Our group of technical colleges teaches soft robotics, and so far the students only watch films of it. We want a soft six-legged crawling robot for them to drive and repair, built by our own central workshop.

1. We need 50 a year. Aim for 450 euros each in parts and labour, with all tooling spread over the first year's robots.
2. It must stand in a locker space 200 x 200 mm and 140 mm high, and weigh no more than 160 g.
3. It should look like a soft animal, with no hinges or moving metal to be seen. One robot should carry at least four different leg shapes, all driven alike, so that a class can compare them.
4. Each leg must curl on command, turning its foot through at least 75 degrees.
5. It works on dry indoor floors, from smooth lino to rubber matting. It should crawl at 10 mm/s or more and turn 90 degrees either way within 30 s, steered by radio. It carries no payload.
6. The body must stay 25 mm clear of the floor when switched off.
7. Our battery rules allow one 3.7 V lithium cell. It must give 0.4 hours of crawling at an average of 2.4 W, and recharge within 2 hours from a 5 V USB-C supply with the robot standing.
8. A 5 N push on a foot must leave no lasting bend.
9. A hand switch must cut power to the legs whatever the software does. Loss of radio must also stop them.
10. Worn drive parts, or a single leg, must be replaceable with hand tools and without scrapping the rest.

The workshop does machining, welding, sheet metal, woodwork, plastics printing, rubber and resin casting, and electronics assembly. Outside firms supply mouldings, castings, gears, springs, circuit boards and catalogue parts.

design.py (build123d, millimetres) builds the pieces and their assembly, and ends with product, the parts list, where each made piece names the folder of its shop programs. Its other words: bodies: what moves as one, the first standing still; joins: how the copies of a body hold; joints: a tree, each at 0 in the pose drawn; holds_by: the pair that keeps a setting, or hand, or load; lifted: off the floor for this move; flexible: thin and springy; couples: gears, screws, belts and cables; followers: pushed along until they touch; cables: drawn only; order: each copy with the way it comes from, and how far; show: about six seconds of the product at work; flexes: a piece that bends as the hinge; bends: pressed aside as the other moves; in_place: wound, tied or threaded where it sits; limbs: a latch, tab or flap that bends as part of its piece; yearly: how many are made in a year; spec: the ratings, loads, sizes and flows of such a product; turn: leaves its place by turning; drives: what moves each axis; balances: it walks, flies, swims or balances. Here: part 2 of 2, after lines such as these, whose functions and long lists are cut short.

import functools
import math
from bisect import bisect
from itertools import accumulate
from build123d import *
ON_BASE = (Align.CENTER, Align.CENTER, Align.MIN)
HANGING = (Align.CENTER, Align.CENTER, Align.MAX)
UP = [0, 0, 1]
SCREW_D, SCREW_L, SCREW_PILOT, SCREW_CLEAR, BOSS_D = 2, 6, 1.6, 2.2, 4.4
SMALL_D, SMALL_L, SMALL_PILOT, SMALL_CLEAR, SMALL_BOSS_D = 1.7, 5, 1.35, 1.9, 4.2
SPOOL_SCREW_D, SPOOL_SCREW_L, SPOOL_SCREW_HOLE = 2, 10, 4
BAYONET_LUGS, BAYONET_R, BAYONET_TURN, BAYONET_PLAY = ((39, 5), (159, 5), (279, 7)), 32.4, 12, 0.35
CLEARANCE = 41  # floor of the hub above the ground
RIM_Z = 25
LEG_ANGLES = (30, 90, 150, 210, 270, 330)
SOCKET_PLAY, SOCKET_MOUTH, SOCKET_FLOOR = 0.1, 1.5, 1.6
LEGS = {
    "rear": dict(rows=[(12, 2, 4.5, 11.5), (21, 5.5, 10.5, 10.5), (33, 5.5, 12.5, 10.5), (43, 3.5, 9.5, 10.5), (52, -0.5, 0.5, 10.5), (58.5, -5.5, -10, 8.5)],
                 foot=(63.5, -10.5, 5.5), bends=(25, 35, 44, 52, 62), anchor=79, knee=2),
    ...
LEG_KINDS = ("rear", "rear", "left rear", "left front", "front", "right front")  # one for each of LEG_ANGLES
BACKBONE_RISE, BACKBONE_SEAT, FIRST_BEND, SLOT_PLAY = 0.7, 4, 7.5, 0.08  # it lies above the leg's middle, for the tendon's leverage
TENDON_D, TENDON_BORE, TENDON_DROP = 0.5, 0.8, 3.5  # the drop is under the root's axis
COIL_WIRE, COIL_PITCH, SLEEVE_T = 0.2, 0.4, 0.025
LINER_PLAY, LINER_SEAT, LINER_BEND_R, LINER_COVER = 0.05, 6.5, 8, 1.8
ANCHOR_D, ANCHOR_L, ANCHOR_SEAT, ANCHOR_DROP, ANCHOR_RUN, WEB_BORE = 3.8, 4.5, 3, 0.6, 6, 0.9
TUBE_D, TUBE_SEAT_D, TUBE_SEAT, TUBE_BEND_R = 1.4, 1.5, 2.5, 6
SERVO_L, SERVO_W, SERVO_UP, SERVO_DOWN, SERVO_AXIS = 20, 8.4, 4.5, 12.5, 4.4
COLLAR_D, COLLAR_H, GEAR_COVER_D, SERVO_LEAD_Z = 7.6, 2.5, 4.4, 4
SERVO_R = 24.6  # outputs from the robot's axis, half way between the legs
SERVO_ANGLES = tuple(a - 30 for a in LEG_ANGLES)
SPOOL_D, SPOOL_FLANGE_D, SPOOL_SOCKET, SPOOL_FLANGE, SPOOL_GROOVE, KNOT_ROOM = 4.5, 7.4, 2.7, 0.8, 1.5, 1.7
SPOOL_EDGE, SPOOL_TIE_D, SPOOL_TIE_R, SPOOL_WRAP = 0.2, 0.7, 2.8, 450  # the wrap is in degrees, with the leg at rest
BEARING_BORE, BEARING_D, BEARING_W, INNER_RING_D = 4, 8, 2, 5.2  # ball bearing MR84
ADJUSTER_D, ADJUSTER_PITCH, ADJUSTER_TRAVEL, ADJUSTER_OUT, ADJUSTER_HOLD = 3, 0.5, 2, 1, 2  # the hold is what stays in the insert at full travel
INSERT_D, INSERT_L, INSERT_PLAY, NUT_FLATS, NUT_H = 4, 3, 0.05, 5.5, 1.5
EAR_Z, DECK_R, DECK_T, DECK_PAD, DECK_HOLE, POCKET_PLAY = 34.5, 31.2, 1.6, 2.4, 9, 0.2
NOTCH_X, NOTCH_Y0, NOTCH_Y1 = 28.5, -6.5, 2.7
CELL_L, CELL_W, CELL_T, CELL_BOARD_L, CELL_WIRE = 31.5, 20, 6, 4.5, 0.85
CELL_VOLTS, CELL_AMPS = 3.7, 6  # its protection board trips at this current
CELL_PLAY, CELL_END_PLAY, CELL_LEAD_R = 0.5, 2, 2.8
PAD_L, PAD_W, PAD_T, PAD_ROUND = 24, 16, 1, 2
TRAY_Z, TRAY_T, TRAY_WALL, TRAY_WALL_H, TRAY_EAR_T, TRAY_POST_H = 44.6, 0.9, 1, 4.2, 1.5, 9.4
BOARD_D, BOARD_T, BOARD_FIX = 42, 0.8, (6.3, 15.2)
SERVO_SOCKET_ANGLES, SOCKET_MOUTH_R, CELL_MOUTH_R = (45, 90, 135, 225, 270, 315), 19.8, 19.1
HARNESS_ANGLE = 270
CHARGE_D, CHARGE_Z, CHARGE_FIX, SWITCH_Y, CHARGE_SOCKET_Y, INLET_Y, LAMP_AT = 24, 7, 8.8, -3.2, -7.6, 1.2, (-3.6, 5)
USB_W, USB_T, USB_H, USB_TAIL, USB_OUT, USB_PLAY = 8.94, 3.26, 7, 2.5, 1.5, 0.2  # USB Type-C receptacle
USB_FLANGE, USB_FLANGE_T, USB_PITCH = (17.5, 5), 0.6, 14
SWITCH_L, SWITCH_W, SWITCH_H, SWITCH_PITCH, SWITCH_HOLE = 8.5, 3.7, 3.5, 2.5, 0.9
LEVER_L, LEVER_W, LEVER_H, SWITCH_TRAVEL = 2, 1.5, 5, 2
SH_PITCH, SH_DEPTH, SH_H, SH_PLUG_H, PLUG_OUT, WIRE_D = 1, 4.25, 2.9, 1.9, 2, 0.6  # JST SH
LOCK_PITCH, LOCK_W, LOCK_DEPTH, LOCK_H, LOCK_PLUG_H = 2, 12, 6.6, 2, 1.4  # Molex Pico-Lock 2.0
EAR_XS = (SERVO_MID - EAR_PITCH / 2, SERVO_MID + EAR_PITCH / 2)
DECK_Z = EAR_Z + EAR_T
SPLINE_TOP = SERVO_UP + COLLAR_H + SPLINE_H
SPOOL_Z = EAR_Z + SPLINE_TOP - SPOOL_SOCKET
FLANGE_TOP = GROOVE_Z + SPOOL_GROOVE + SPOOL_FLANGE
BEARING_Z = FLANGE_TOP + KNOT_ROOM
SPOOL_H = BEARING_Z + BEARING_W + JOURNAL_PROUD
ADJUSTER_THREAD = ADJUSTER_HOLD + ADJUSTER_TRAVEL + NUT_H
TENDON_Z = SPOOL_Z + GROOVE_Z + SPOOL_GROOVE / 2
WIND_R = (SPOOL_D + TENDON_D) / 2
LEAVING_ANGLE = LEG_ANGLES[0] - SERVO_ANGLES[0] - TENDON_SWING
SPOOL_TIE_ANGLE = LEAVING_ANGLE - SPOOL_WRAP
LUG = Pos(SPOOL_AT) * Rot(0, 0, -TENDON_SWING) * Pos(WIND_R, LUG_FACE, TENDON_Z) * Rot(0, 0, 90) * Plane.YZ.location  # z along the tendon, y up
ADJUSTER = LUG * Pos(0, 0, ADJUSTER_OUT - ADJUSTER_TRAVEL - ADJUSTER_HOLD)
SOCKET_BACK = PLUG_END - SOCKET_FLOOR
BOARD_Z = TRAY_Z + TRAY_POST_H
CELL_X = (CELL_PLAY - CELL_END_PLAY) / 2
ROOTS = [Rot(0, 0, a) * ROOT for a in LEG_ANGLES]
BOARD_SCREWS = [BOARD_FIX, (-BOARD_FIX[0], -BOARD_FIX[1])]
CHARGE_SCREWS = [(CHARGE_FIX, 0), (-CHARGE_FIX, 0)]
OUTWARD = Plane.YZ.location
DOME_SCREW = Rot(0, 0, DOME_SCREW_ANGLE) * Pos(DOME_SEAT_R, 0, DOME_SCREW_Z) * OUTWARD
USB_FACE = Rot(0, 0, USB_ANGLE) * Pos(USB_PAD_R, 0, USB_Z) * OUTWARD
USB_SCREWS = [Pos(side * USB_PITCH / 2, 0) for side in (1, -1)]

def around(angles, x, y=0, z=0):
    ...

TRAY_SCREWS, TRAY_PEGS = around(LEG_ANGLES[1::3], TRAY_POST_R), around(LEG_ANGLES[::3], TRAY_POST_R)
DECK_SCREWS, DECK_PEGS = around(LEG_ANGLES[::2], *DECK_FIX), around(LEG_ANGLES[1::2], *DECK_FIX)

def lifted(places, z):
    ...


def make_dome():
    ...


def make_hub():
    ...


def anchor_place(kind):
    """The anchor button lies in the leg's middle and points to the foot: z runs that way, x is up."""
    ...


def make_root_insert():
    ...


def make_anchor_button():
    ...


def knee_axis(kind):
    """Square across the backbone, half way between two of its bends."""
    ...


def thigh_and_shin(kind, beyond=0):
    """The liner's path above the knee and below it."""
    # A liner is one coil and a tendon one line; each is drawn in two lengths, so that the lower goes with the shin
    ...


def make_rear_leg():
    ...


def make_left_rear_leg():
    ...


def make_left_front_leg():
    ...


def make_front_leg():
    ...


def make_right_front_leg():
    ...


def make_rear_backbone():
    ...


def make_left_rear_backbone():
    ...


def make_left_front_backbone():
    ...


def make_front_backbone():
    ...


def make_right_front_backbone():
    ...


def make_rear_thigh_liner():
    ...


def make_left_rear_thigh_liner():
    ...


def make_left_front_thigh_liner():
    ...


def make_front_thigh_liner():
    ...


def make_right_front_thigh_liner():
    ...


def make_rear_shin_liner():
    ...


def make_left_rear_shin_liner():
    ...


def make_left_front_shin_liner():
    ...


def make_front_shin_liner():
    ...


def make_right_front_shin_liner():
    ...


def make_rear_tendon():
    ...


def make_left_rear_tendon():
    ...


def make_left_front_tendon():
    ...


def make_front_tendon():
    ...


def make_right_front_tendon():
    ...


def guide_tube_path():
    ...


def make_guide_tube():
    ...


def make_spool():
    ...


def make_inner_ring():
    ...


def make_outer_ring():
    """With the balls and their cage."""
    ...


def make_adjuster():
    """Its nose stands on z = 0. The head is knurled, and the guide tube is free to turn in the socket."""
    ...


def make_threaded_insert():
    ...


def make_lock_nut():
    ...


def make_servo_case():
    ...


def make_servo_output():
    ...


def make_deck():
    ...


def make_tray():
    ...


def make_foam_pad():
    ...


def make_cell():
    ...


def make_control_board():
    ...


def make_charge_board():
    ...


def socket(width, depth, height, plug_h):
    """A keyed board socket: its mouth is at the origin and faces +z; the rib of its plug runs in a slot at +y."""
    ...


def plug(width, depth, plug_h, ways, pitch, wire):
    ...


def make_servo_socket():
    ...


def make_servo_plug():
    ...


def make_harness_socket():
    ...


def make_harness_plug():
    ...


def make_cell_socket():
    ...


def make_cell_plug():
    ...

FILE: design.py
def make_inlet_socket():
    return socket(2 * SH_PITCH + 2, SH_DEPTH, SH_H, SH_PLUG_H)


def make_inlet_plug():
    return plug(2 * SH_PITCH + 2, SH_DEPTH, SH_PLUG_H, 2, SH_PITCH, WIRE_D)


def make_usb_socket():
    """A panel socket: its flange stands on z = 0, and its two leads are potted in its tail."""
    with BuildPart() as shell:
        with BuildSketch(Plane.XY.offset(USB_FLANGE_T + USB_OUT)) as mouth:
            RectangleRounded(USB_W, USB_T, 1.3)
        extrude(amount=-USB_H - USB_TAIL)
        with BuildSketch():
            SlotOverall(*USB_FLANGE)
            with Locations(*USB_SCREWS):
                Circle(SMALL_CLEAR / 2, mode=Mode.SUBTRACT)
        extrude(amount=USB_FLANGE_T)
        with BuildSketch(*mouth.workplanes):  # USB Type-C mouth, 8.34 x 2.56, and its tongue
            RectangleRounded(8.34, 2.56, 1.1)
            Rectangle(6.69, 0.7, mode=Mode.SUBTRACT)
        extrude(amount=-6.2, mode=Mode.SUBTRACT)
    return shell.part


def make_switch_body():
    with BuildPart() as body:
        Box(SWITCH_L - 0.4, SWITCH_W - 0.4, SWITCH_H, align=ON_BASE)
        with Locations((0, 0, SWITCH_H)):
            Box(SWITCH_L, SWITCH_W, SWITCH_H - 0.8, align=HANGING)  # steel frame folded round the base
            Box(LEVER_L + SWITCH_TRAVEL + 0.2, LEVER_W + 0.2, 2, mode=Mode.SUBTRACT)
        with Locations((0, 0, -1.2)):
            with GridLocations(SWITCH_PITCH, 0, 3, 1):
                Box(0.6, 0.4, 4)
    return body.part


def make_switch_lever():
    with BuildPart() as lever:
        with Locations((-SWITCH_TRAVEL / 2, 0, SWITCH_H - 0.95)):
            Box(LEVER_L, LEVER_W, LEVER_H + 0.95, align=ON_BASE)
    return lever.part


def pan_screw(d, length, head_d, head_h, tip_d, tip_l):
    with BuildPart() as screw:
        with BuildSketch(Plane.XZ):
            Polygon((0, -length), (tip_d / 2, -length), (d / 2, tip_l - length), (d / 2, 0), (head_d / 2, 0), (head_d / 2, 0.55 * head_h),
                    (0.33 * head_d, head_h), (0, head_h), align=None)
        revolve(axis=Axis.Z)
        with Locations((0, 0, head_h)):  # cross recess
            with PolarLocations(0, 2, angular_range=180):
                Box(d, d / 4, 0.6 * head_h, align=HANGING, mode=Mode.SUBTRACT)
    return screw.part


def make_screw():
    return pan_screw(SCREW_D, SCREW_L, 3.8, 1.66, 0.4, 1.6)


def make_small_screw():
    return pan_screw(SMALL_D, SMALL_L, 3.2, 1.41, 0.3, 1.36)


def make_spool_screw():
    return pan_screw(SPOOL_SCREW_D, SPOOL_SCREW_L, 4, 1.6, 1.5, 0.24)


# ---------------------------------------------------------------- Where the pieces stand

HUB = Pos(0, 0, CLEARANCE)
DOME_AT, USB_AT = HUB * Pos(0, 0, RIM_Z), HUB * USB_FACE
TURNED_OVER = Rot(180, 0, 0)
LEG_AT = [HUB * root for root in ROOTS]
RADIAL_AT = [HUB * place for place in around(LEG_ANGLES, 0)]
SERVO_AT = [HUB * place for place in around(SERVO_ANGLES, SERVO_R, 0, EAR_Z)]
SPOOL_PLACES = [HUB * place for place in around(SERVO_ANGLES, SERVO_R, 0, SPOOL_Z)]
CELL_AT = HUB * Pos(CELL_X, 0, TRAY_Z + TRAY_T + PAD_T)
CHARGE_AT, BOARD_AT = HUB * Pos(0, 0, CHARGE_Z), HUB * Pos(0, 0, BOARD_Z)
SWITCH_AT = CHARGE_AT * Pos(0, SWITCH_Y) * TURNED_OVER
SERVO_SOCKET_AT = [BOARD_AT * place * OUTWARD for place in around(SERVO_SOCKET_ANGLES, SOCKET_MOUTH_R, 0, BOARD_T + SH_H / 2)]
CELL_SOCKET_AT = BOARD_AT * Pos(CELL_MOUTH_R, 0, BOARD_T + LOCK_H / 2) * OUTWARD
HARNESS_AT = [CHARGE_AT * Pos(0, CHARGE_SOCKET_Y, BOARD_T + SH_DEPTH),
              BOARD_AT * around([HARNESS_ANGLE], SOCKET_MOUTH_R, 0, -SH_H / 2)[0] * TURNED_OVER * OUTWARD]
INLET_AT = CHARGE_AT * Pos(0, INLET_Y, BOARD_T + SH_DEPTH)
SCREW_AT = [*[at * Pos(SOCKET_BACK, 0, 0) * Rot(0, -90, 0) for at in LEG_AT],
            *[HUB * place for place in lifted(DECK_SCREWS, DECK_Z + DECK_T)],
            *[BOARD_AT * place for place in lifted(BOARD_SCREWS, BOARD_T)]]
SMALL_SCREW_AT = [*[CHARGE_AT * place for place in lifted(CHARGE_SCREWS, BOARD_T)], *[at * Pos(x, 0) * TURNED_OVER for at in SERVO_AT for x in EAR_XS],
                  *[USB_AT * place for place in lifted(USB_SCREWS, USB_FLANGE_T)], DOME_AT * DOME_SCREW,
                  *[HUB * place for place in lifted(TRAY_SCREWS, TRAY_Z + TRAY_EAR_T)]]

if __name__ == "__main__":
    rear_leg, rear_backbone, rear_tendon = make_rear_leg(), make_rear_backbone(), make_rear_tendon()
    rear_thigh_liner, rear_shin_liner = make_rear_thigh_liner(), make_rear_shin_liner()
    insert, button, tube = make_root_insert(), make_anchor_button(), make_guide_tube()
    case, output, spool = make_servo_case(), make_servo_output(), make_spool()
    inner_ring, outer_ring = make_inner_ring(), make_outer_ring()
    adjuster, threaded_insert, lock_nut = make_adjuster(), make_threaded_insert(), make_lock_nut()
    servo_socket, servo_plug, harness_socket, harness_plug = make_servo_socket(), make_servo_plug(), make_harness_socket(), make_harness_plug()
    screw, small_screw, spool_screw = make_screw(), make_small_screw(), make_spool_screw()
    assembly = Compound(children=[
        HUB * make_hub(),  # Hub-1
        DOME_AT * make_dome(),  # Dome-1
        *[at * rear_leg for at in LEG_AT[:2]],  # Rear leg
        LEG_AT[2] * make_left_rear_leg(),  # Left rear leg-1
        LEG_AT[3] * make_left_front_leg(),  # Left front leg-1
        LEG_AT[4] * make_front_leg(),  # Front leg-1
        LEG_AT[5] * make_right_front_leg(),  # Right front leg-1
        *[at * rear_backbone for at in LEG_AT[:2]],  # Rear backbone
        LEG_AT[2] * make_left_rear_backbone(),  # Left rear backbone-1
        LEG_AT[3] * make_left_front_backbone(),  # Left front backbone-1
        LEG_AT[4] * make_front_backbone(),  # Front backbone-1
        LEG_AT[5] * make_right_front_backbone(),  # Right front backbone-1
        *[at * rear_thigh_liner for at in LEG_AT[:2]],  # Rear thigh liner
        LEG_AT[2] * make_left_rear_thigh_liner(),  # Left rear thigh liner-1
        LEG_AT[3] * make_left_front_thigh_liner(),  # Left front thigh liner-1
        LEG_AT[4] * make_front_thigh_liner(),  # Front thigh liner-1
        LEG_AT[5] * make_right_front_thigh_liner(),  # Right front thigh liner-1
        *[at * rear_shin_liner for at in LEG_AT[:2]],  # Rear shin liner
        LEG_AT[2] * make_left_rear_shin_liner(),  # Left rear shin liner-1
        LEG_AT[3] * make_left_front_shin_liner(),  # Left front shin liner-1
        LEG_AT[4] * make_front_shin_liner(),  # Front shin liner-1
        LEG_AT[5] * make_right_front_shin_liner(),  # Right front shin liner-1
        *[at * rear_tendon for at in LEG_AT[:2]],  # Rear tendon
        LEG_AT[2] * make_left_rear_tendon(),  # Left rear tendon-1
        LEG_AT[3] * make_left_front_tendon(),  # Left front tendon-1
        LEG_AT[4] * make_front_tendon(),  # Front tendon-1
        LEG_AT[5] * make_right_front_tendon(),  # Right front tendon-1
        *[at * insert for at in LEG_AT],  # Root insert
        *[at * anchor_place(kind) * button for at, kind in zip(LEG_AT, LEG_KINDS)],  # Anchor button
        *[at * tube for at in RADIAL_AT],  # Guide tube
        HUB * Pos(0, 0, DECK_Z) * make_deck(),  # Servo deck-1
        *[at * case for at in SERVO_AT],  # Servo case
        *[at * output for at in SERVO_AT],  # Servo output
        *[at * spool for at in SPOOL_PLACES],  # Spool
        *[at * Pos(0, 0, SPOOL_H) * spool_screw for at in SPOOL_PLACES],  # Spool screw
        *[at * Pos(0, 0, BEARING_Z) * inner_ring for at in SPOOL_PLACES],  # Bearing inner ring
        *[at * Pos(0, 0, BEARING_Z) * outer_ring for at in SPOOL_PLACES],  # Bearing outer ring
        *[at * LUG * threaded_insert for at in RADIAL_AT],  # Threaded insert
        *[at * ADJUSTER * adjuster for at in RADIAL_AT],  # Barrel adjuster
        *[at * LUG * lock_nut for at in RADIAL_AT],  # Lock nut
        HUB * Pos(0, 0, TRAY_Z) * make_tray(),  # Cell tray-1
        CELL_AT * Pos(-CELL_BOARD_L / 2, 0, -PAD_T) * make_foam_pad(),  # Foam pad-1
        CELL_AT * make_cell(),  # Cell-1
        BOARD_AT * make_control_board(),  # Control board-1
        *[at * servo_socket for at in SERVO_SOCKET_AT],  # Servo socket
        *[at * servo_plug for at in SERVO_SOCKET_AT],  # Servo plug
        CELL_SOCKET_AT * make_cell_socket(),  # Cell socket-1
        CELL_SOCKET_AT * make_cell_plug(),  # Cell plug-1
        *[at * harness_socket for at in HARNESS_AT],  # Harness socket
        *[at * harness_plug for at in HARNESS_AT],  # Harness plug
        CHARGE_AT * make_charge_board(),  # Charge board-1
        INLET_AT * make_inlet_socket(),  # Inlet socket-1
        INLET_AT * make_inlet_plug(),  # Inlet plug-1
        USB_AT * make_usb_socket(),  # USB socket-1
        SWITCH_AT * make_switch_body(),  # Switch body-1
        SWITCH_AT * make_switch_lever(),  # Switch lever-1
        *[at * screw for at in SCREW_AT],  # Screw
        *[at * small_screw for at in SMALL_SCREW_AT],  # Small screw
    ])


# ---------------------------------------------------------------- How it moves, is wired and goes together

# A full curl turns the foot 90 degrees and takes this much tendon, its stretch included
CURL_TRAVEL = 6
# A leg bends along its whole length. Two coupled bends, hip and knee, carry the foot as far as that curve does
# The tendon only pulls, so the range begins at the cast shape.
HIP_RANGE, KNEE_RATIO = (0, 30), 1.5
SPOOL_RATIO = round(math.degrees(CURL_TRAVEL / WIND_R) / HIP_RANGE[1], 2)
# The angles of hips 1 to 6 at the end of each beat. On floors of friction 0.3 to 1.1, a cycle of GAIT gains 29 to 34 toward -y,
# and a cycle of either turn about 17 degrees. The controller keeps the sum of two neighbours under 40, beyond which their feet meet.
GAIT = [(14, 0, 11, 8, 0, 0), (1, 15, 5, 0, 16, 0), (17, 6, 0, 9, 14, 9), (5, 2, 0, 6, 6, 0)]
LEFT_TURN = [(5, 0, 5, 9, 0, 1), (0, 4, 17, 8, 14, 0), (12, 11, 17, 1, 3, 0), (9, 5, 6, 0, 0, 0)]
RIGHT_TURN = [(0, 16, 9, 5, 7, 0), (13, 4, 2, 7, 15, 0), (0, 0, 0, 8, 1, 1), (13, 14, 1, 0, 17, 10)]
BEAT_SECONDS = 0.5
SERVO_STALL, SERVO_RATED, SERVO_SPEED = 0.12, 0.036, 240
# The tendon rubs on polished steel through 450 degrees at most, in guide tube, liner and a full curl
TENDON_FRICTION, TENDON_TURNS = 0.1, 450
TENDON_YIELD = math.exp(-TENDON_FRICTION * math.radians(TENDON_TURNS))


def point(frame, x=0, y=0, z=0):
    return [round(v, 3) for v in (frame * Pos(x, y, z)).position]


def way(frame, x=0, y=0, z=0):
    return [round(v, 4) for v in ((frame * Pos(x, y, z)).position - frame.position).normalized()]


def copies(piece, numbers):
    return [f"{piece}-{n}" for n in numbers]


def leg_copies(i):
    """The silicone, the backbone, the liner's two lengths, the anchor button and the tendon of the leg with this index."""
    kind = LEG_KINDS[i]
    named = lambda piece: f"{kind.capitalize()} {piece}-{LEG_KINDS[:i + 1].count(kind)}"
    return *map(named, ("leg", "backbone", "thigh liner", "shin liner")), f"Anchor button-{i + 1}", named("tendon")


def knee_limbs(i):
    """The shin bends at the knee, and takes the backbone in it along."""
    silicone, strip, _, *carried = leg_copies(i)
    axis, n = knee_axis(LEG_KINDS[i]), i + 1
    limb = {"box": [[axis.position.X, -50, -50], [100, 50, 50]], "at": point(LEG_AT[i], *axis.position), "axis": way(LEG_AT[i], *axis.direction),
            "range": [KNEE_RATIO * end for end in HIP_RANGE], "lifted": True}
    return [{"name": f"knee {n}", "of": silicone, "with": carried, **limb}, {"name": f"backbone {n}", "of": strip, **limb}]


def tendon(i):
    """From the knot on the spool, round its drum, and through adjuster, guide tube, root insert and liner to the knee."""
    n, spool_at = i + 1, SPOOL_PLACES[i]
    wound = [spool_at * Rot(0, 0, LEAVING_ANGLE - a) * Pos(WIND_R, 0, TENDON_Z - SPOOL_Z + TENDON_D * min(a / 360, 1)) for a in range(SPOOL_WRAP - 45, -1, -45)]
    through = [[f"spool {n}", point(spool_at * Rot(0, 0, SPOOL_TIE_ANGLE), SPOOL_TIE_R, 0, z), [0, 0, -1]] for z in (FLANGE_TOP, FLANGE_TOP - SPOOL_FLANGE)]
    through += [[f"spool {n}", point(place), way(place, y=1)] for place in wound]
    tube, liner = guide_tube_path(), thigh_and_shin(LEG_KINDS[i])[0]
    through += [["body", point(RADIAL_AT[i], *(tube @ (1 - k / 16))), way(RADIAL_AT[i], *-(tube % (1 - k / 16)))] for k in range(17)]
    through += [[f"leg {n}", point(LEG_AT[i], *(liner @ (k / 20))), way(LEG_AT[i], *(liner % (k / 20)))] for k in range(21)]
    return {"d": TENDON_D, "finish": "white cord", "through": through}


def wires(colours, d, stations):
    """Wires that lie side by side. A station is a frame, a point, the way ahead, and the step from one wire to the next."""
    return [{"d": d, "finish": f"{colour} plastic", "through": [
        ["body", point(frame, *(Vector(at) + Vector(step) * (k - (len(colours) - 1) / 2))), way(frame, *ahead)] for frame, at, ahead, step in stations]}
        for k, colour in enumerate(colours)]


def servo_lead(i):
    lead_z, radial, gap = SERVO_LEAD_Z - SERVO_DOWN, RADIAL_AT[i], WIRE_D + 0.05
    notch = (NOTCH_X + 1.8, NOTCH_Y0 + 2)
    return wires(("brown", "red", "orange"), WIRE_D, [
        (SERVO_AT[i], (SERVO_AXIS - 1, 0, lead_z), (1, 0, 0), (0, gap, 0)),
        (SERVO_AT[i], (SERVO_AXIS + 1.9, 4, lead_z), (-0.15, 1, 0), (0, 0, -gap)),
        (radial, (*notch, DECK_Z), (0, 0, 1), (0, gap, 0)),
        (radial, (*notch, TENDON_Z), (-0.1, 0, 1), (0, gap, 0)),
        (SERVO_SOCKET_AT[i], (0, 0, PLUG_OUT + 0.3), (0, 0, -1), (SH_PITCH, 0, 0)),
        (SERVO_SOCKET_AT[i], (0, 0, 0.5), (0, 0, -1), (SH_PITCH, 0, 0))])


def harness():
    radial, gap, (low, high) = HUB * Rot(0, 0, HARNESS_ANGLE), WIRE_D + 0.05, HARNESS_AT
    notch = (NOTCH_X + 1.8, NOTCH_Y1 - 2)
    return wires(("white", "yellow", "black", "red"), WIRE_D, [
        (low, (0, 0, 0.5), (0, 0, 1), (SH_PITCH, 0, 0)),
        (low, (0, 0, PLUG_OUT + 0.3), (0, 0, 1), (SH_PITCH, 0, 0)),
        (radial, (15, -3, EAR_Z - SERVO_DOWN - 1.7), (1, 0, 0.1), (0, gap, 0)),
        (radial, (24, -1.5, EAR_Z - SERVO_DOWN), (1, 0.2, 0.5), (0, gap, 0)),
        (radial, (*notch, DECK_Z), (0, 0, 1), (0, gap, 0)),
        (radial, (*notch, TENDON_Z), (0, 0, 1), (0, gap, 0)),
        (high, (0, 0, PLUG_OUT + 0.3), (0, 0, -1), (-SH_PITCH, 0, 0)),
        (high, (0, 0, 0.5), (0, 0, -1), (-SH_PITCH, 0, 0))])


def inlet_lead():
    tail = USB_FLANGE_T + USB_OUT - USB_H - USB_TAIL
    return wires(("red", "black"), WIRE_D, [
        (USB_AT, (0, 0, tail), (0, 0, -1), (-SH_PITCH, 0, 0)),
        (USB_AT, (0, 0.5, tail - 16), (0, 0, -1), (-SH_PITCH, 0, 0)),
        (INLET_AT, (0, 0, PLUG_OUT + 0.3), (0, 0, -1), (SH_PITCH, 0, 0)),
        (INLET_AT, (0, 0, 0.5), (0, 0, -1), (SH_PITCH, 0, 0))])


def cell_lead(side, colours):
    """Out of the protection board, to one side of the spool's screw, and in a half turn up into its plug; the outer wire is the thermistor's."""
    step, start = (side * LOCK_PITCH, 0, 0), CELL_AT * Pos(CELL_L / 2, side * LOCK_PITCH, CELL_T / 2 + 0.5)
    end, slant = Vector(side * LOCK_PITCH, 0, PLUG_OUT), Vector(side, -1, 0).normalized()
    turn = [(end + (slant * (1 + math.cos(a)) + Vector(UP) * math.sin(a)) * CELL_LEAD_R, Vector(UP) * math.cos(a) - slant * math.sin(a))
            for a in map(math.radians, range(0, 181, 45))]
    return wires(colours, CELL_WIRE, [
        (start, (0, 0, 0), (1, 0, 0), (0, side * LOCK_PITCH, 0)),
        *[(CELL_SOCKET_AT, at, ahead, step) for at, ahead in turn],
        (CELL_SOCKET_AT, (end.X, 0, 0.5), (0, 0, -1), step)])


def leg_steps(i):
    """Backbone and liner are set with epoxy in root insert and anchor button, and cast into the leg;
    the leg is plugged into the hub and screwed from inside."""
    # The silicone is poured round the skeleton, not slid over it
    silicone, strip, *liner, anchor, _ = leg_copies(i)
    out, n = way(LEG_AT[i], x=1), i + 1
    steps = [{"put": [f"Root insert-{n}"]}, {"put": [strip], "from": out, "travel": BACKBONE_SEAT + 1}, {"put": liner, "from": out, "travel": LINER_SEAT + 1},
             {"put": [anchor], "from": way(LEG_AT[i] * anchor_place(LEG_KINDS[i]), z=1), "travel": ANCHOR_SEAT + 1}, {"put": [silicone], "from": out, "travel": 100}]
    return [{"group": f"leg {n}", "steps": steps}, {"put": [f"@leg {n}"], "from": out, "travel": 15},
            {"put": [f"Screw-{n}"], "from": way(LEG_AT[i], x=-1), "travel": 8}]


def from_below(*names, travel=10):
    return {"put": list(names), "from": [0, 0, -1], "travel": travel}


def from_above(*names, travel=10):
    return {"put": list(names), "from": UP, "travel": travel}


def adjuster_steps(i):
    """The insert is set in its lug; the adjuster is screwed into it with its nut already on."""
    out, n = way(RADIAL_AT[i] * LUG, z=1), i + 1
    steps = [{"put": [f"Lock nut-{n}"]}, {"put": [f"Barrel adjuster-{n}"], "from": out, "travel": ADJUSTER_THREAD}]
    return [{"put": [f"Threaded insert-{n}"], "from": out, "travel": INSERT_L + 0.5}, {"group": f"adjuster {n}", "steps": steps},
            {"put": [f"@adjuster {n}"], "from": out, "travel": INSERT_L + 0.5}]


def spool_steps(n):
    """The bearing is pressed on and the tendon tied and wound in the hand; the line runs down the guard's slot as the spool goes onto its spline."""
    steps = [{"put": [f"Spool-{n}"]}, from_above(f"Bearing inner ring-{n}", f"Bearing outer ring-{n}", travel=5)]
    return [{"group": f"winder {n}", "steps": steps}, from_above(f"@winder {n}", travel=12)]


def beat(angles):
    """Some legs curl and draw the body over their feet, while the others spring back and slide."""
    return {"move": {f"hip {n}": angle for n, angle in zip(SIX, angles)}, "seconds": BEAT_SECONDS}


SIX = range(1, len(LEG_ANGLES) + 1)
ORANGE = "#e0431b"
SERVO = "hobby servo sub-micro 5 g, metal gears, ball bearing, 180 degrees, 0.12 N m, 5 V, 0.35 A at stall, three-wire lead"
LINER = f"open-wound polished stainless coil, bore {TENDON_BORE}, wire {COIL_WIRE}, pitch {COIL_PITCH}, in a PTFE sleeve of wall {SLEEVE_T}"
BEARING = f"ball bearing MR84, open, {BEARING_BORE} x {BEARING_D} x {BEARING_W}, 140 N static"
SWITCH = "slide switch SPDT, 8.5 x 3.7, 2 mm travel, lever 5"

product = {
    "name": "Soft six-legged crawling robot",
    "yearly": 50,
    "balances": True,
    "pieces": {
        "Hub": {"folder": "hub", "material": "resin", "finish": f"{ORANGE} matt paint"},
        "Dome": {"folder": "dome", "material": "resin", "finish": f"{ORANGE} matt paint"},
        # Silicone of 50 Shore A.
        **{f"{kind.capitalize()} leg": {"folder": f"{kind.replace(' ', '_')}_leg", "material": "silicone", "finish": f"{ORANGE} rubber"} for kind in LEGS},
        **{f"{kind.capitalize()} backbone": {"folder": f"{kind.replace(' ', '_')}_backbone", "material": "stainless spring steel 17-7 PH",
                                             "finish": "stainless steel", "flexible": True} for kind in LEGS},
        **{f"{kind.capitalize()} {length} liner": {"bought": f"{LINER}, cut for the {kind} leg",
                                                   "material": "stainless steel 304", "finish": "stainless steel", "flexible": True, "grams": grams}
           for kind in LEGS for length, grams in (("thigh", 0.1), ("shin", 0.07))},
        **{f"{kind.capitalize()} tendon": {"bought": f"braided polyethylene line {TENDON_D}, 300 N, pre-stretched, knotted", "material": "cord",
                                           "finish": "white cord", "flexible": True, "grams": 0.01} for kind in LEGS},
        "Root insert": {"folder": "root_insert", "material": "resin", "finish": f"{ORANGE} plastic"},
        "Anchor button": {"folder": "anchor_button", "material": "resin", "finish": "grey plastic"},
        "Guide tube": {"bought": f"close-wound polished stainless sheath, {TENDON_BORE} x {TUBE_D}, cut to length, ends ground flat",
                       "material": "stainless steel 304", "finish": "stainless steel", "flexible": True, "grams": 0.34},
        "Servo deck": {"folder": "servo_deck", "material": "resin", "finish": "dark grey plastic"},
        "Servo case": {"bought": SERVO, "material": "pa6, glass-filled", "finish": "blue plastic", "grams": 4.6},
        "Servo output": {"bought": SERVO, "material": "brass", "finish": "brass", "grams": 0.4,
                         "threads": [{"male": False, "d": SPOOL_SCREW_D, "pitch": 0.4, "from": [0, 0, SPLINE_TOP], "to": [0, 0, SPLINE_TOP - SPOOL_SCREW_HOLE]}]},
        "Spool": {"folder": "spool", "material": "acetal (POM)", "finish": "white plastic"},
        "Spool screw": {"bought": f"ISO7045 M{SPOOL_SCREW_D}x{SPOOL_SCREW_L}"},
        "Bearing inner ring": {"bought": BEARING, "material": "bearing steel 100Cr6", "finish": "steel", "grams": 0.12},
        "Bearing outer ring": {"bought": BEARING, "material": "bearing steel 100Cr6", "finish": "steel", "grams": 0.25},
        "Barrel adjuster": {"folder": "barrel_adjuster", "material": "aluminium 6061-T6", "finish": "aluminium",
                            "threads": [{"male": True, "d": ADJUSTER_D, "pitch": ADJUSTER_PITCH, "from": [0, 0, 0], "to": [0, 0, ADJUSTER_THREAD]}]},
        "Threaded insert": {"bought": f"INSERT M{ADJUSTER_D}x{INSERT_L}"},
        "Lock nut": {"bought": f"ISO4035 M{ADJUSTER_D}", "material": "aluminium 6061-T6", "finish": "anodised aluminium"},
        "Cell tray": {"folder": "cell_tray", "material": "PETG", "finish": "dark grey plastic"},
        "Foam pad": {"folder": "foam_pad", "material": "foam", "finish": "black foam"},
        "Cell": {"bought": "lithium polymer pouch cell 602030, 3.7 V, 300 mAh, 25 C, with 6 A protection board, 10k thermistor on the pouch, and four leads",
                 "material": "foil pouch, lithium polymer", "finish": "silver foil", "grams": 8},
        "Control board": {"folder": "control_board", "material": "FR4", "finish": "green"},
        "Servo socket": {"bought": "JST SH socket, 3 ways, 1 A, surface mount", "material": "PA6", "finish": "beige plastic", "grams": 0.06},
        "Servo plug": {"bought": "JST SH plug, 3 ways, 1 A, keyed", "material": "PA6", "finish": "white plastic", "grams": 0.04},
        "Cell socket": {"bought": "Molex Pico-Lock 2.0 socket, 4 ways, 6.5 A, surface mount", "material": "PA6", "finish": "black plastic", "grams": 0.22},
        "Cell plug": {"bought": "Molex Pico-Lock 2.0 plug, 4 ways, 6.5 A, keyed", "material": "PA6", "finish": "black plastic", "grams": 0.15},
        "Harness socket": {"bought": "JST SH socket, 4 ways, 1 A, surface mount", "material": "PA6", "finish": "beige plastic", "grams": 0.07},
        "Harness plug": {"bought": "JST SH plug, 4 ways, 1 A, keyed", "material": "PA6", "finish": "white plastic", "grams": 0.05},
        "Charge board": {"folder": "charge_board", "material": "FR4", "finish": "green"},
        "Inlet socket": {"bought": "JST SH socket, 2 ways, 1 A, surface mount", "material": "PA6", "finish": "beige plastic", "grams": 0.05},
        "Inlet plug": {"bought": "JST SH plug, 2 ways, 1 A, keyed", "material": "PA6", "finish": "white plastic", "grams": 0.03},
        "USB socket": {"bought": "USB Type-C panel socket with screw ears, 5 V, with 5k1 on its CC pins and two leads", "material": "stainless steel 304",
                       "finish": "stainless steel", "grams": 0.9},
        "Switch body": {"bought": SWITCH, "material": "zinc steel", "finish": "zinc steel", "grams": 0.25},
        "Switch lever": {"bought": SWITCH, "material": "pom", "finish": "black plastic", "grams": 0.04},
        "Screw": {"bought": f"TAPPING {SCREW_D}x{SCREW_L}"},
        "Small screw": {"bought": f"TAPPING {SMALL_D}x{SMALL_L}"},
    },
    "bodies": {
        "body": ["Hub-1"],
        **{f"leg {n}": list(leg_copies(n - 1)) for n in SIX},
        **{f"spool {n}": [f"Spool-{n}", f"Servo output-{n}", f"Spool screw-{n}", f"Bearing inner ring-{n}"] for n in SIX},
        "lever": ["Switch lever-1"],
    },

    "joins": [
        ["Foam pad-1", "Cell tray-1", "glue"], ["Cell-1", "Foam pad-1", "glue"],
        # The silicone is cast cold, and grips by shape, not by a bond
        *[[leg_copies(n - 1)[0], inside, "overmould"] for n in SIX for inside in (f"Root insert-{n}", *leg_copies(n - 1)[1:5])],
        *[[f"Guide tube-{n}", f"Root insert-{n}", "glue"] for n in SIX],  # epoxy
        *[[f"Threaded insert-{n}", "Servo deck-1", "glue"] for n in SIX],  # epoxy in its knurl, since resin doesn't melt
        *[[f"Bearing inner ring-{n}", f"Spool-{n}", "press"] for n in SIX],
        *[[f"Spool screw-{n}", f"Servo output-{n}", "glue"] for n in SIX],  # thread locker, low strength
        *[[socket_copy, "Control board-1", "solder"] for socket_copy in (*copies("Servo socket", SIX), "Cell socket-1", "Harness socket-2")],
        *[[part, "Charge board-1", "solder"] for part in ("Harness socket-1", "Inlet socket-1", "Switch body-1")],
        # The plugs are held by their own friction lock or latch, and pull out by hand
        *[[f"{name} plug-{n}", f"{name} socket-{n}", "press"] for name, numbers in (("Servo", SIX), ("Harness", (1, 2)), ("Cell", (1,)), ("Inlet", (1,))) for n in numbers],
    ],
    # Servo, spline, spool and tendon pull the anchor button against the backbone; root insert, guide tube and adjuster take the thrust
    # back to the lug, and the guard passes it to the spool's outer bearing. That bears 60% of the pull and the servo the rest:
    # at stall the flanges stay 0.2 off the guard. Paid out, backbone and silicone spring back to the cast shape;
    # the crawl strains the strip 0.25%, a full curl 0.35% at most and a 5 N push on a foot up to 0.7%, where it yields at 0.78%.
    # A servo pulls 14 N steadily at its spool, and 48 N at stall. Friction included, the hardest worked leg asks 11 N (rms) of it
    # in the crawl and up to 25 N for a moment; a full curl asks 23 to 35 N, and the controller holds it for two seconds at most.
    # A tendon's knots are bedded in with a pull of 50 N. The spline then sets its length to 1 mm, and the adjuster's 2 mm take up the rest.
    # A full curl uses 137 of the servo's 180 degrees, which leaves the controller 1.9 mm more to trim with.
    "joints": [
        # A full curl is made with the foot off the floor; in the crawl, a leg that curls raises and shifts the body.
        *[{"name": f"hip {n}", "type": "hinge", "on": "body", "moves": f"leg {n}", "at": point(at), "axis": way(at, y=1), "range": HIP_RANGE,
           "flexes": leg_copies(n - 1)[0], "lifted": True} for n, at in zip(SIX, LEG_AT)],
        *[{"name": f"spool {n}", "type": "hinge", "on": "body", "moves": f"spool {n}", "at": point(at), "axis": [0, 0, -1]} for n, at in zip(SIX, SPOOL_PLACES)],
        {"name": "power switch", "type": "slide", "on": "body", "moves": "lever", "at": point(SWITCH_AT, z=SWITCH_H), "axis": [1, 0, 0],
         "range": [0, SWITCH_TRAVEL], "holds_by": ["Switch lever-1", "Switch body-1"]},
    ],
    "limbs": [limb for i in range(len(SIX)) for limb in knee_limbs(i)],
    # Backbone and liner are set with epoxy in the root insert, though they are listed on another body
    "bends": [pair for n in SIX for pair in ([f"backbone {n}", f"knee {n}"], *([inside, f"Root insert-{n}"] for inside in leg_copies(n - 1)[1:3]))],
    "couples": [{"follows": f"{name} {n}", "drive": f"hip {n}", "ratio": ratio, "cable": True}
                for n in SIX for name, ratio in (("spool", SPOOL_RATIO), ("knee", KNEE_RATIO))],
    # A backbone springs back against its anchor button.
    "followers": [{"joint": f"backbone {n}", "between": [f"backbone {n}", f"Anchor button-{n}"], "toward": -1} for n in SIX],
    # The torque is what the one tendon gives to hip and knee together.
    "drives": [{"joint": f"hip {n}", "by": [f"Servo case-{n}", f"Servo output-{n}"], "rated": round(SERVO_RATED * TENDON_YIELD * SPOOL_RATIO, 3),
                "peak": round(SERVO_STALL * TENDON_YIELD * SPOOL_RATIO, 3), "speed": round(SERVO_SPEED / SPOOL_RATIO)} for n in SIX],
    # Rails
    #   Cell:    3.7 V, 7.5 A, tripping at 6 A, by the cell lead (red, black; AWG 26) to J7 of the control board.
    #   Main:    from the cell through Q1 (SiA449DJ, 12 A) and a 10 milliohm shunt; 0.65 A in the crawl. With all servos stalled,
    #            and 0.2 ohm in cell and leads, 3.9 A from a half-charged cell and 4.6 A from one at 3.4 V.
    #   Servos:  5 V, 2.1 A at most, from the main rail by U2 (TPS61022, 6.5 A switch) and through Q2; 470 uF take the starts.
    #   Logic:   3 V, 250 mA, from ahead of the shunt by U3 (MCP1700), for the radio controller U1 (nRF52832, which runs down to 1.7 V)
    #            and the shunt's amplifier U4.
    #   Charge:  4.2 V, 300 mA, from the USB-C socket by the inlet lead to the MCP73833 on the charge board, and on through
    #            the harness (red, black) and a 500 mA fuse. A lamp in the hub's floor is lit while it charges.
    # Motors and encoders
    #   Servos 1 to 6: driver and potentiometer are in the case; 0.35 A at stall. Each has a three-wire lead (brown 0 V, red 5 V,
    #   orange pulse from U1; AWG 30, 1 A) to one of J1 to J6. None has a brake: unpowered, the legs relax toward their cast shape.
    # Sensors
    #   Servo current: shunt and U4 to AIN2. Cell voltage: divider to AIN0. Cell temperature: the thermistor on the pouch, by the
    #   cell lead (white) to AIN3; and RT1 over the cell, through the harness (white) to the charger.
    # Stop
    #   The slide switch holds Q1 on through the harness (yellow): off, or with the harness broken, all drives are dead.
    #   U1 also drops the servo rail, at Q2, on a stall, a flat cell, loss of radio, or while the cell is over 45 C.
    "cables": [*map(tendon, range(len(SIX))), *[wire for i in range(len(SIX)) for wire in servo_lead(i)], *harness(), *inlet_lead(),
               *cell_lead(-1, ("red", "white")), *cell_lead(1, ("black", "white"))],
    "order": [
        {"put": ["Hub-1"]},
        {"group": "charger", "steps": [{"put": ["Charge board-1"]}, from_above("Harness socket-1", "Inlet socket-1"), from_below("Switch body-1", "Switch lever-1")]},
        from_above("@charger", travel=40), from_above("Small screw-1", "Small screw-2"),
        *[{"put": names, "from": way(USB_AT, z=1), "travel": 12} for names in (["USB socket-1"], ["Small screw-15", "Small screw-16"])],
        *[step for i in range(len(SIX)) for step in leg_steps(i)],
        *[{"put": [f"Guide tube-{n}"], "from": way(at, x=-1), "travel": TUBE_SEAT + SOCKET_FLOOR + 1} for n, at in zip(SIX, LEG_AT)],
        from_above("Harness plug-1", "Inlet plug-1"),
        # Each servo is centred by a gauge that fits its spline and the guard's bore, while its screws are tightened.
        {"group": "drives", "steps": [{"put": ["Servo deck-1"]}, *[step for i in range(len(SIX)) for step in adjuster_steps(i)],
                                      *[from_below(f"Servo case-{n}", f"Servo output-{n}", travel=15) for n in SIX],
                                      from_below(*copies("Small screw", range(3, 15)), travel=15)]},
        from_above("@drives", travel=30), from_above(*copies("Screw", (7, 8, 9))),
        *[{"put": [leg_copies(n - 1)[-1]], "in_place": "threaded"} for n in SIX],
        *[step for n in SIX for step in spool_steps(n)], from_above(*copies("Spool screw", SIX)),
        from_above("Cell tray-1"), from_above("Small screw-18", "Small screw-19"), from_above("Foam pad-1"), from_above("Cell-1"),
        {"group": "controller", "steps": [{"put": ["Control board-1"]}, from_above(*copies("Servo socket", SIX), "Cell socket-1"),
                                          {"put": ["Harness socket-2"], "from": [0, 0, -1], "travel": 5}]},
        from_above("@controller"), from_above("Screw-10", "Screw-11"),
        *[{"put": [name], "from": way(at, z=1), "travel": 7} for name, at in
          (*zip(copies("Servo plug", SIX), SERVO_SOCKET_AT), ("Harness plug-2", HARNESS_AT[1]), ("Cell plug-1", CELL_SOCKET_AT))],
        {**from_above("Dome-1", travel=40), "turn": {"at": point(DOME_AT), "axis": UP, "angle": -BAYONET_TURN}},
        {"put": ["Small screw-17"], "from": way(DOME_AT * DOME_SCREW, z=1), "travel": 8},
    ],
    "show": [*map(beat, GAIT + LEFT_TURN + RIGHT_TURN), beat([0] * len(SIX))],
    "spec": {"grams": 125, "volts": CELL_VOLTS, "watts": 2.4, "run_hours": 0.4,
             # A stalled servo draws its guide tube and adjuster against the lug; the spool's bearing and the servo push back, so none of it reaches the hub.
             "loads": [{"on": "Servo deck-1", "newtons": round(1000 * SERVO_STALL / WIND_R), "way": way(RADIAL_AT[0] * LUG, z=-1),
                        "at": point(RADIAL_AT[0] * LUG, z=-INSERT_L)}]},
}
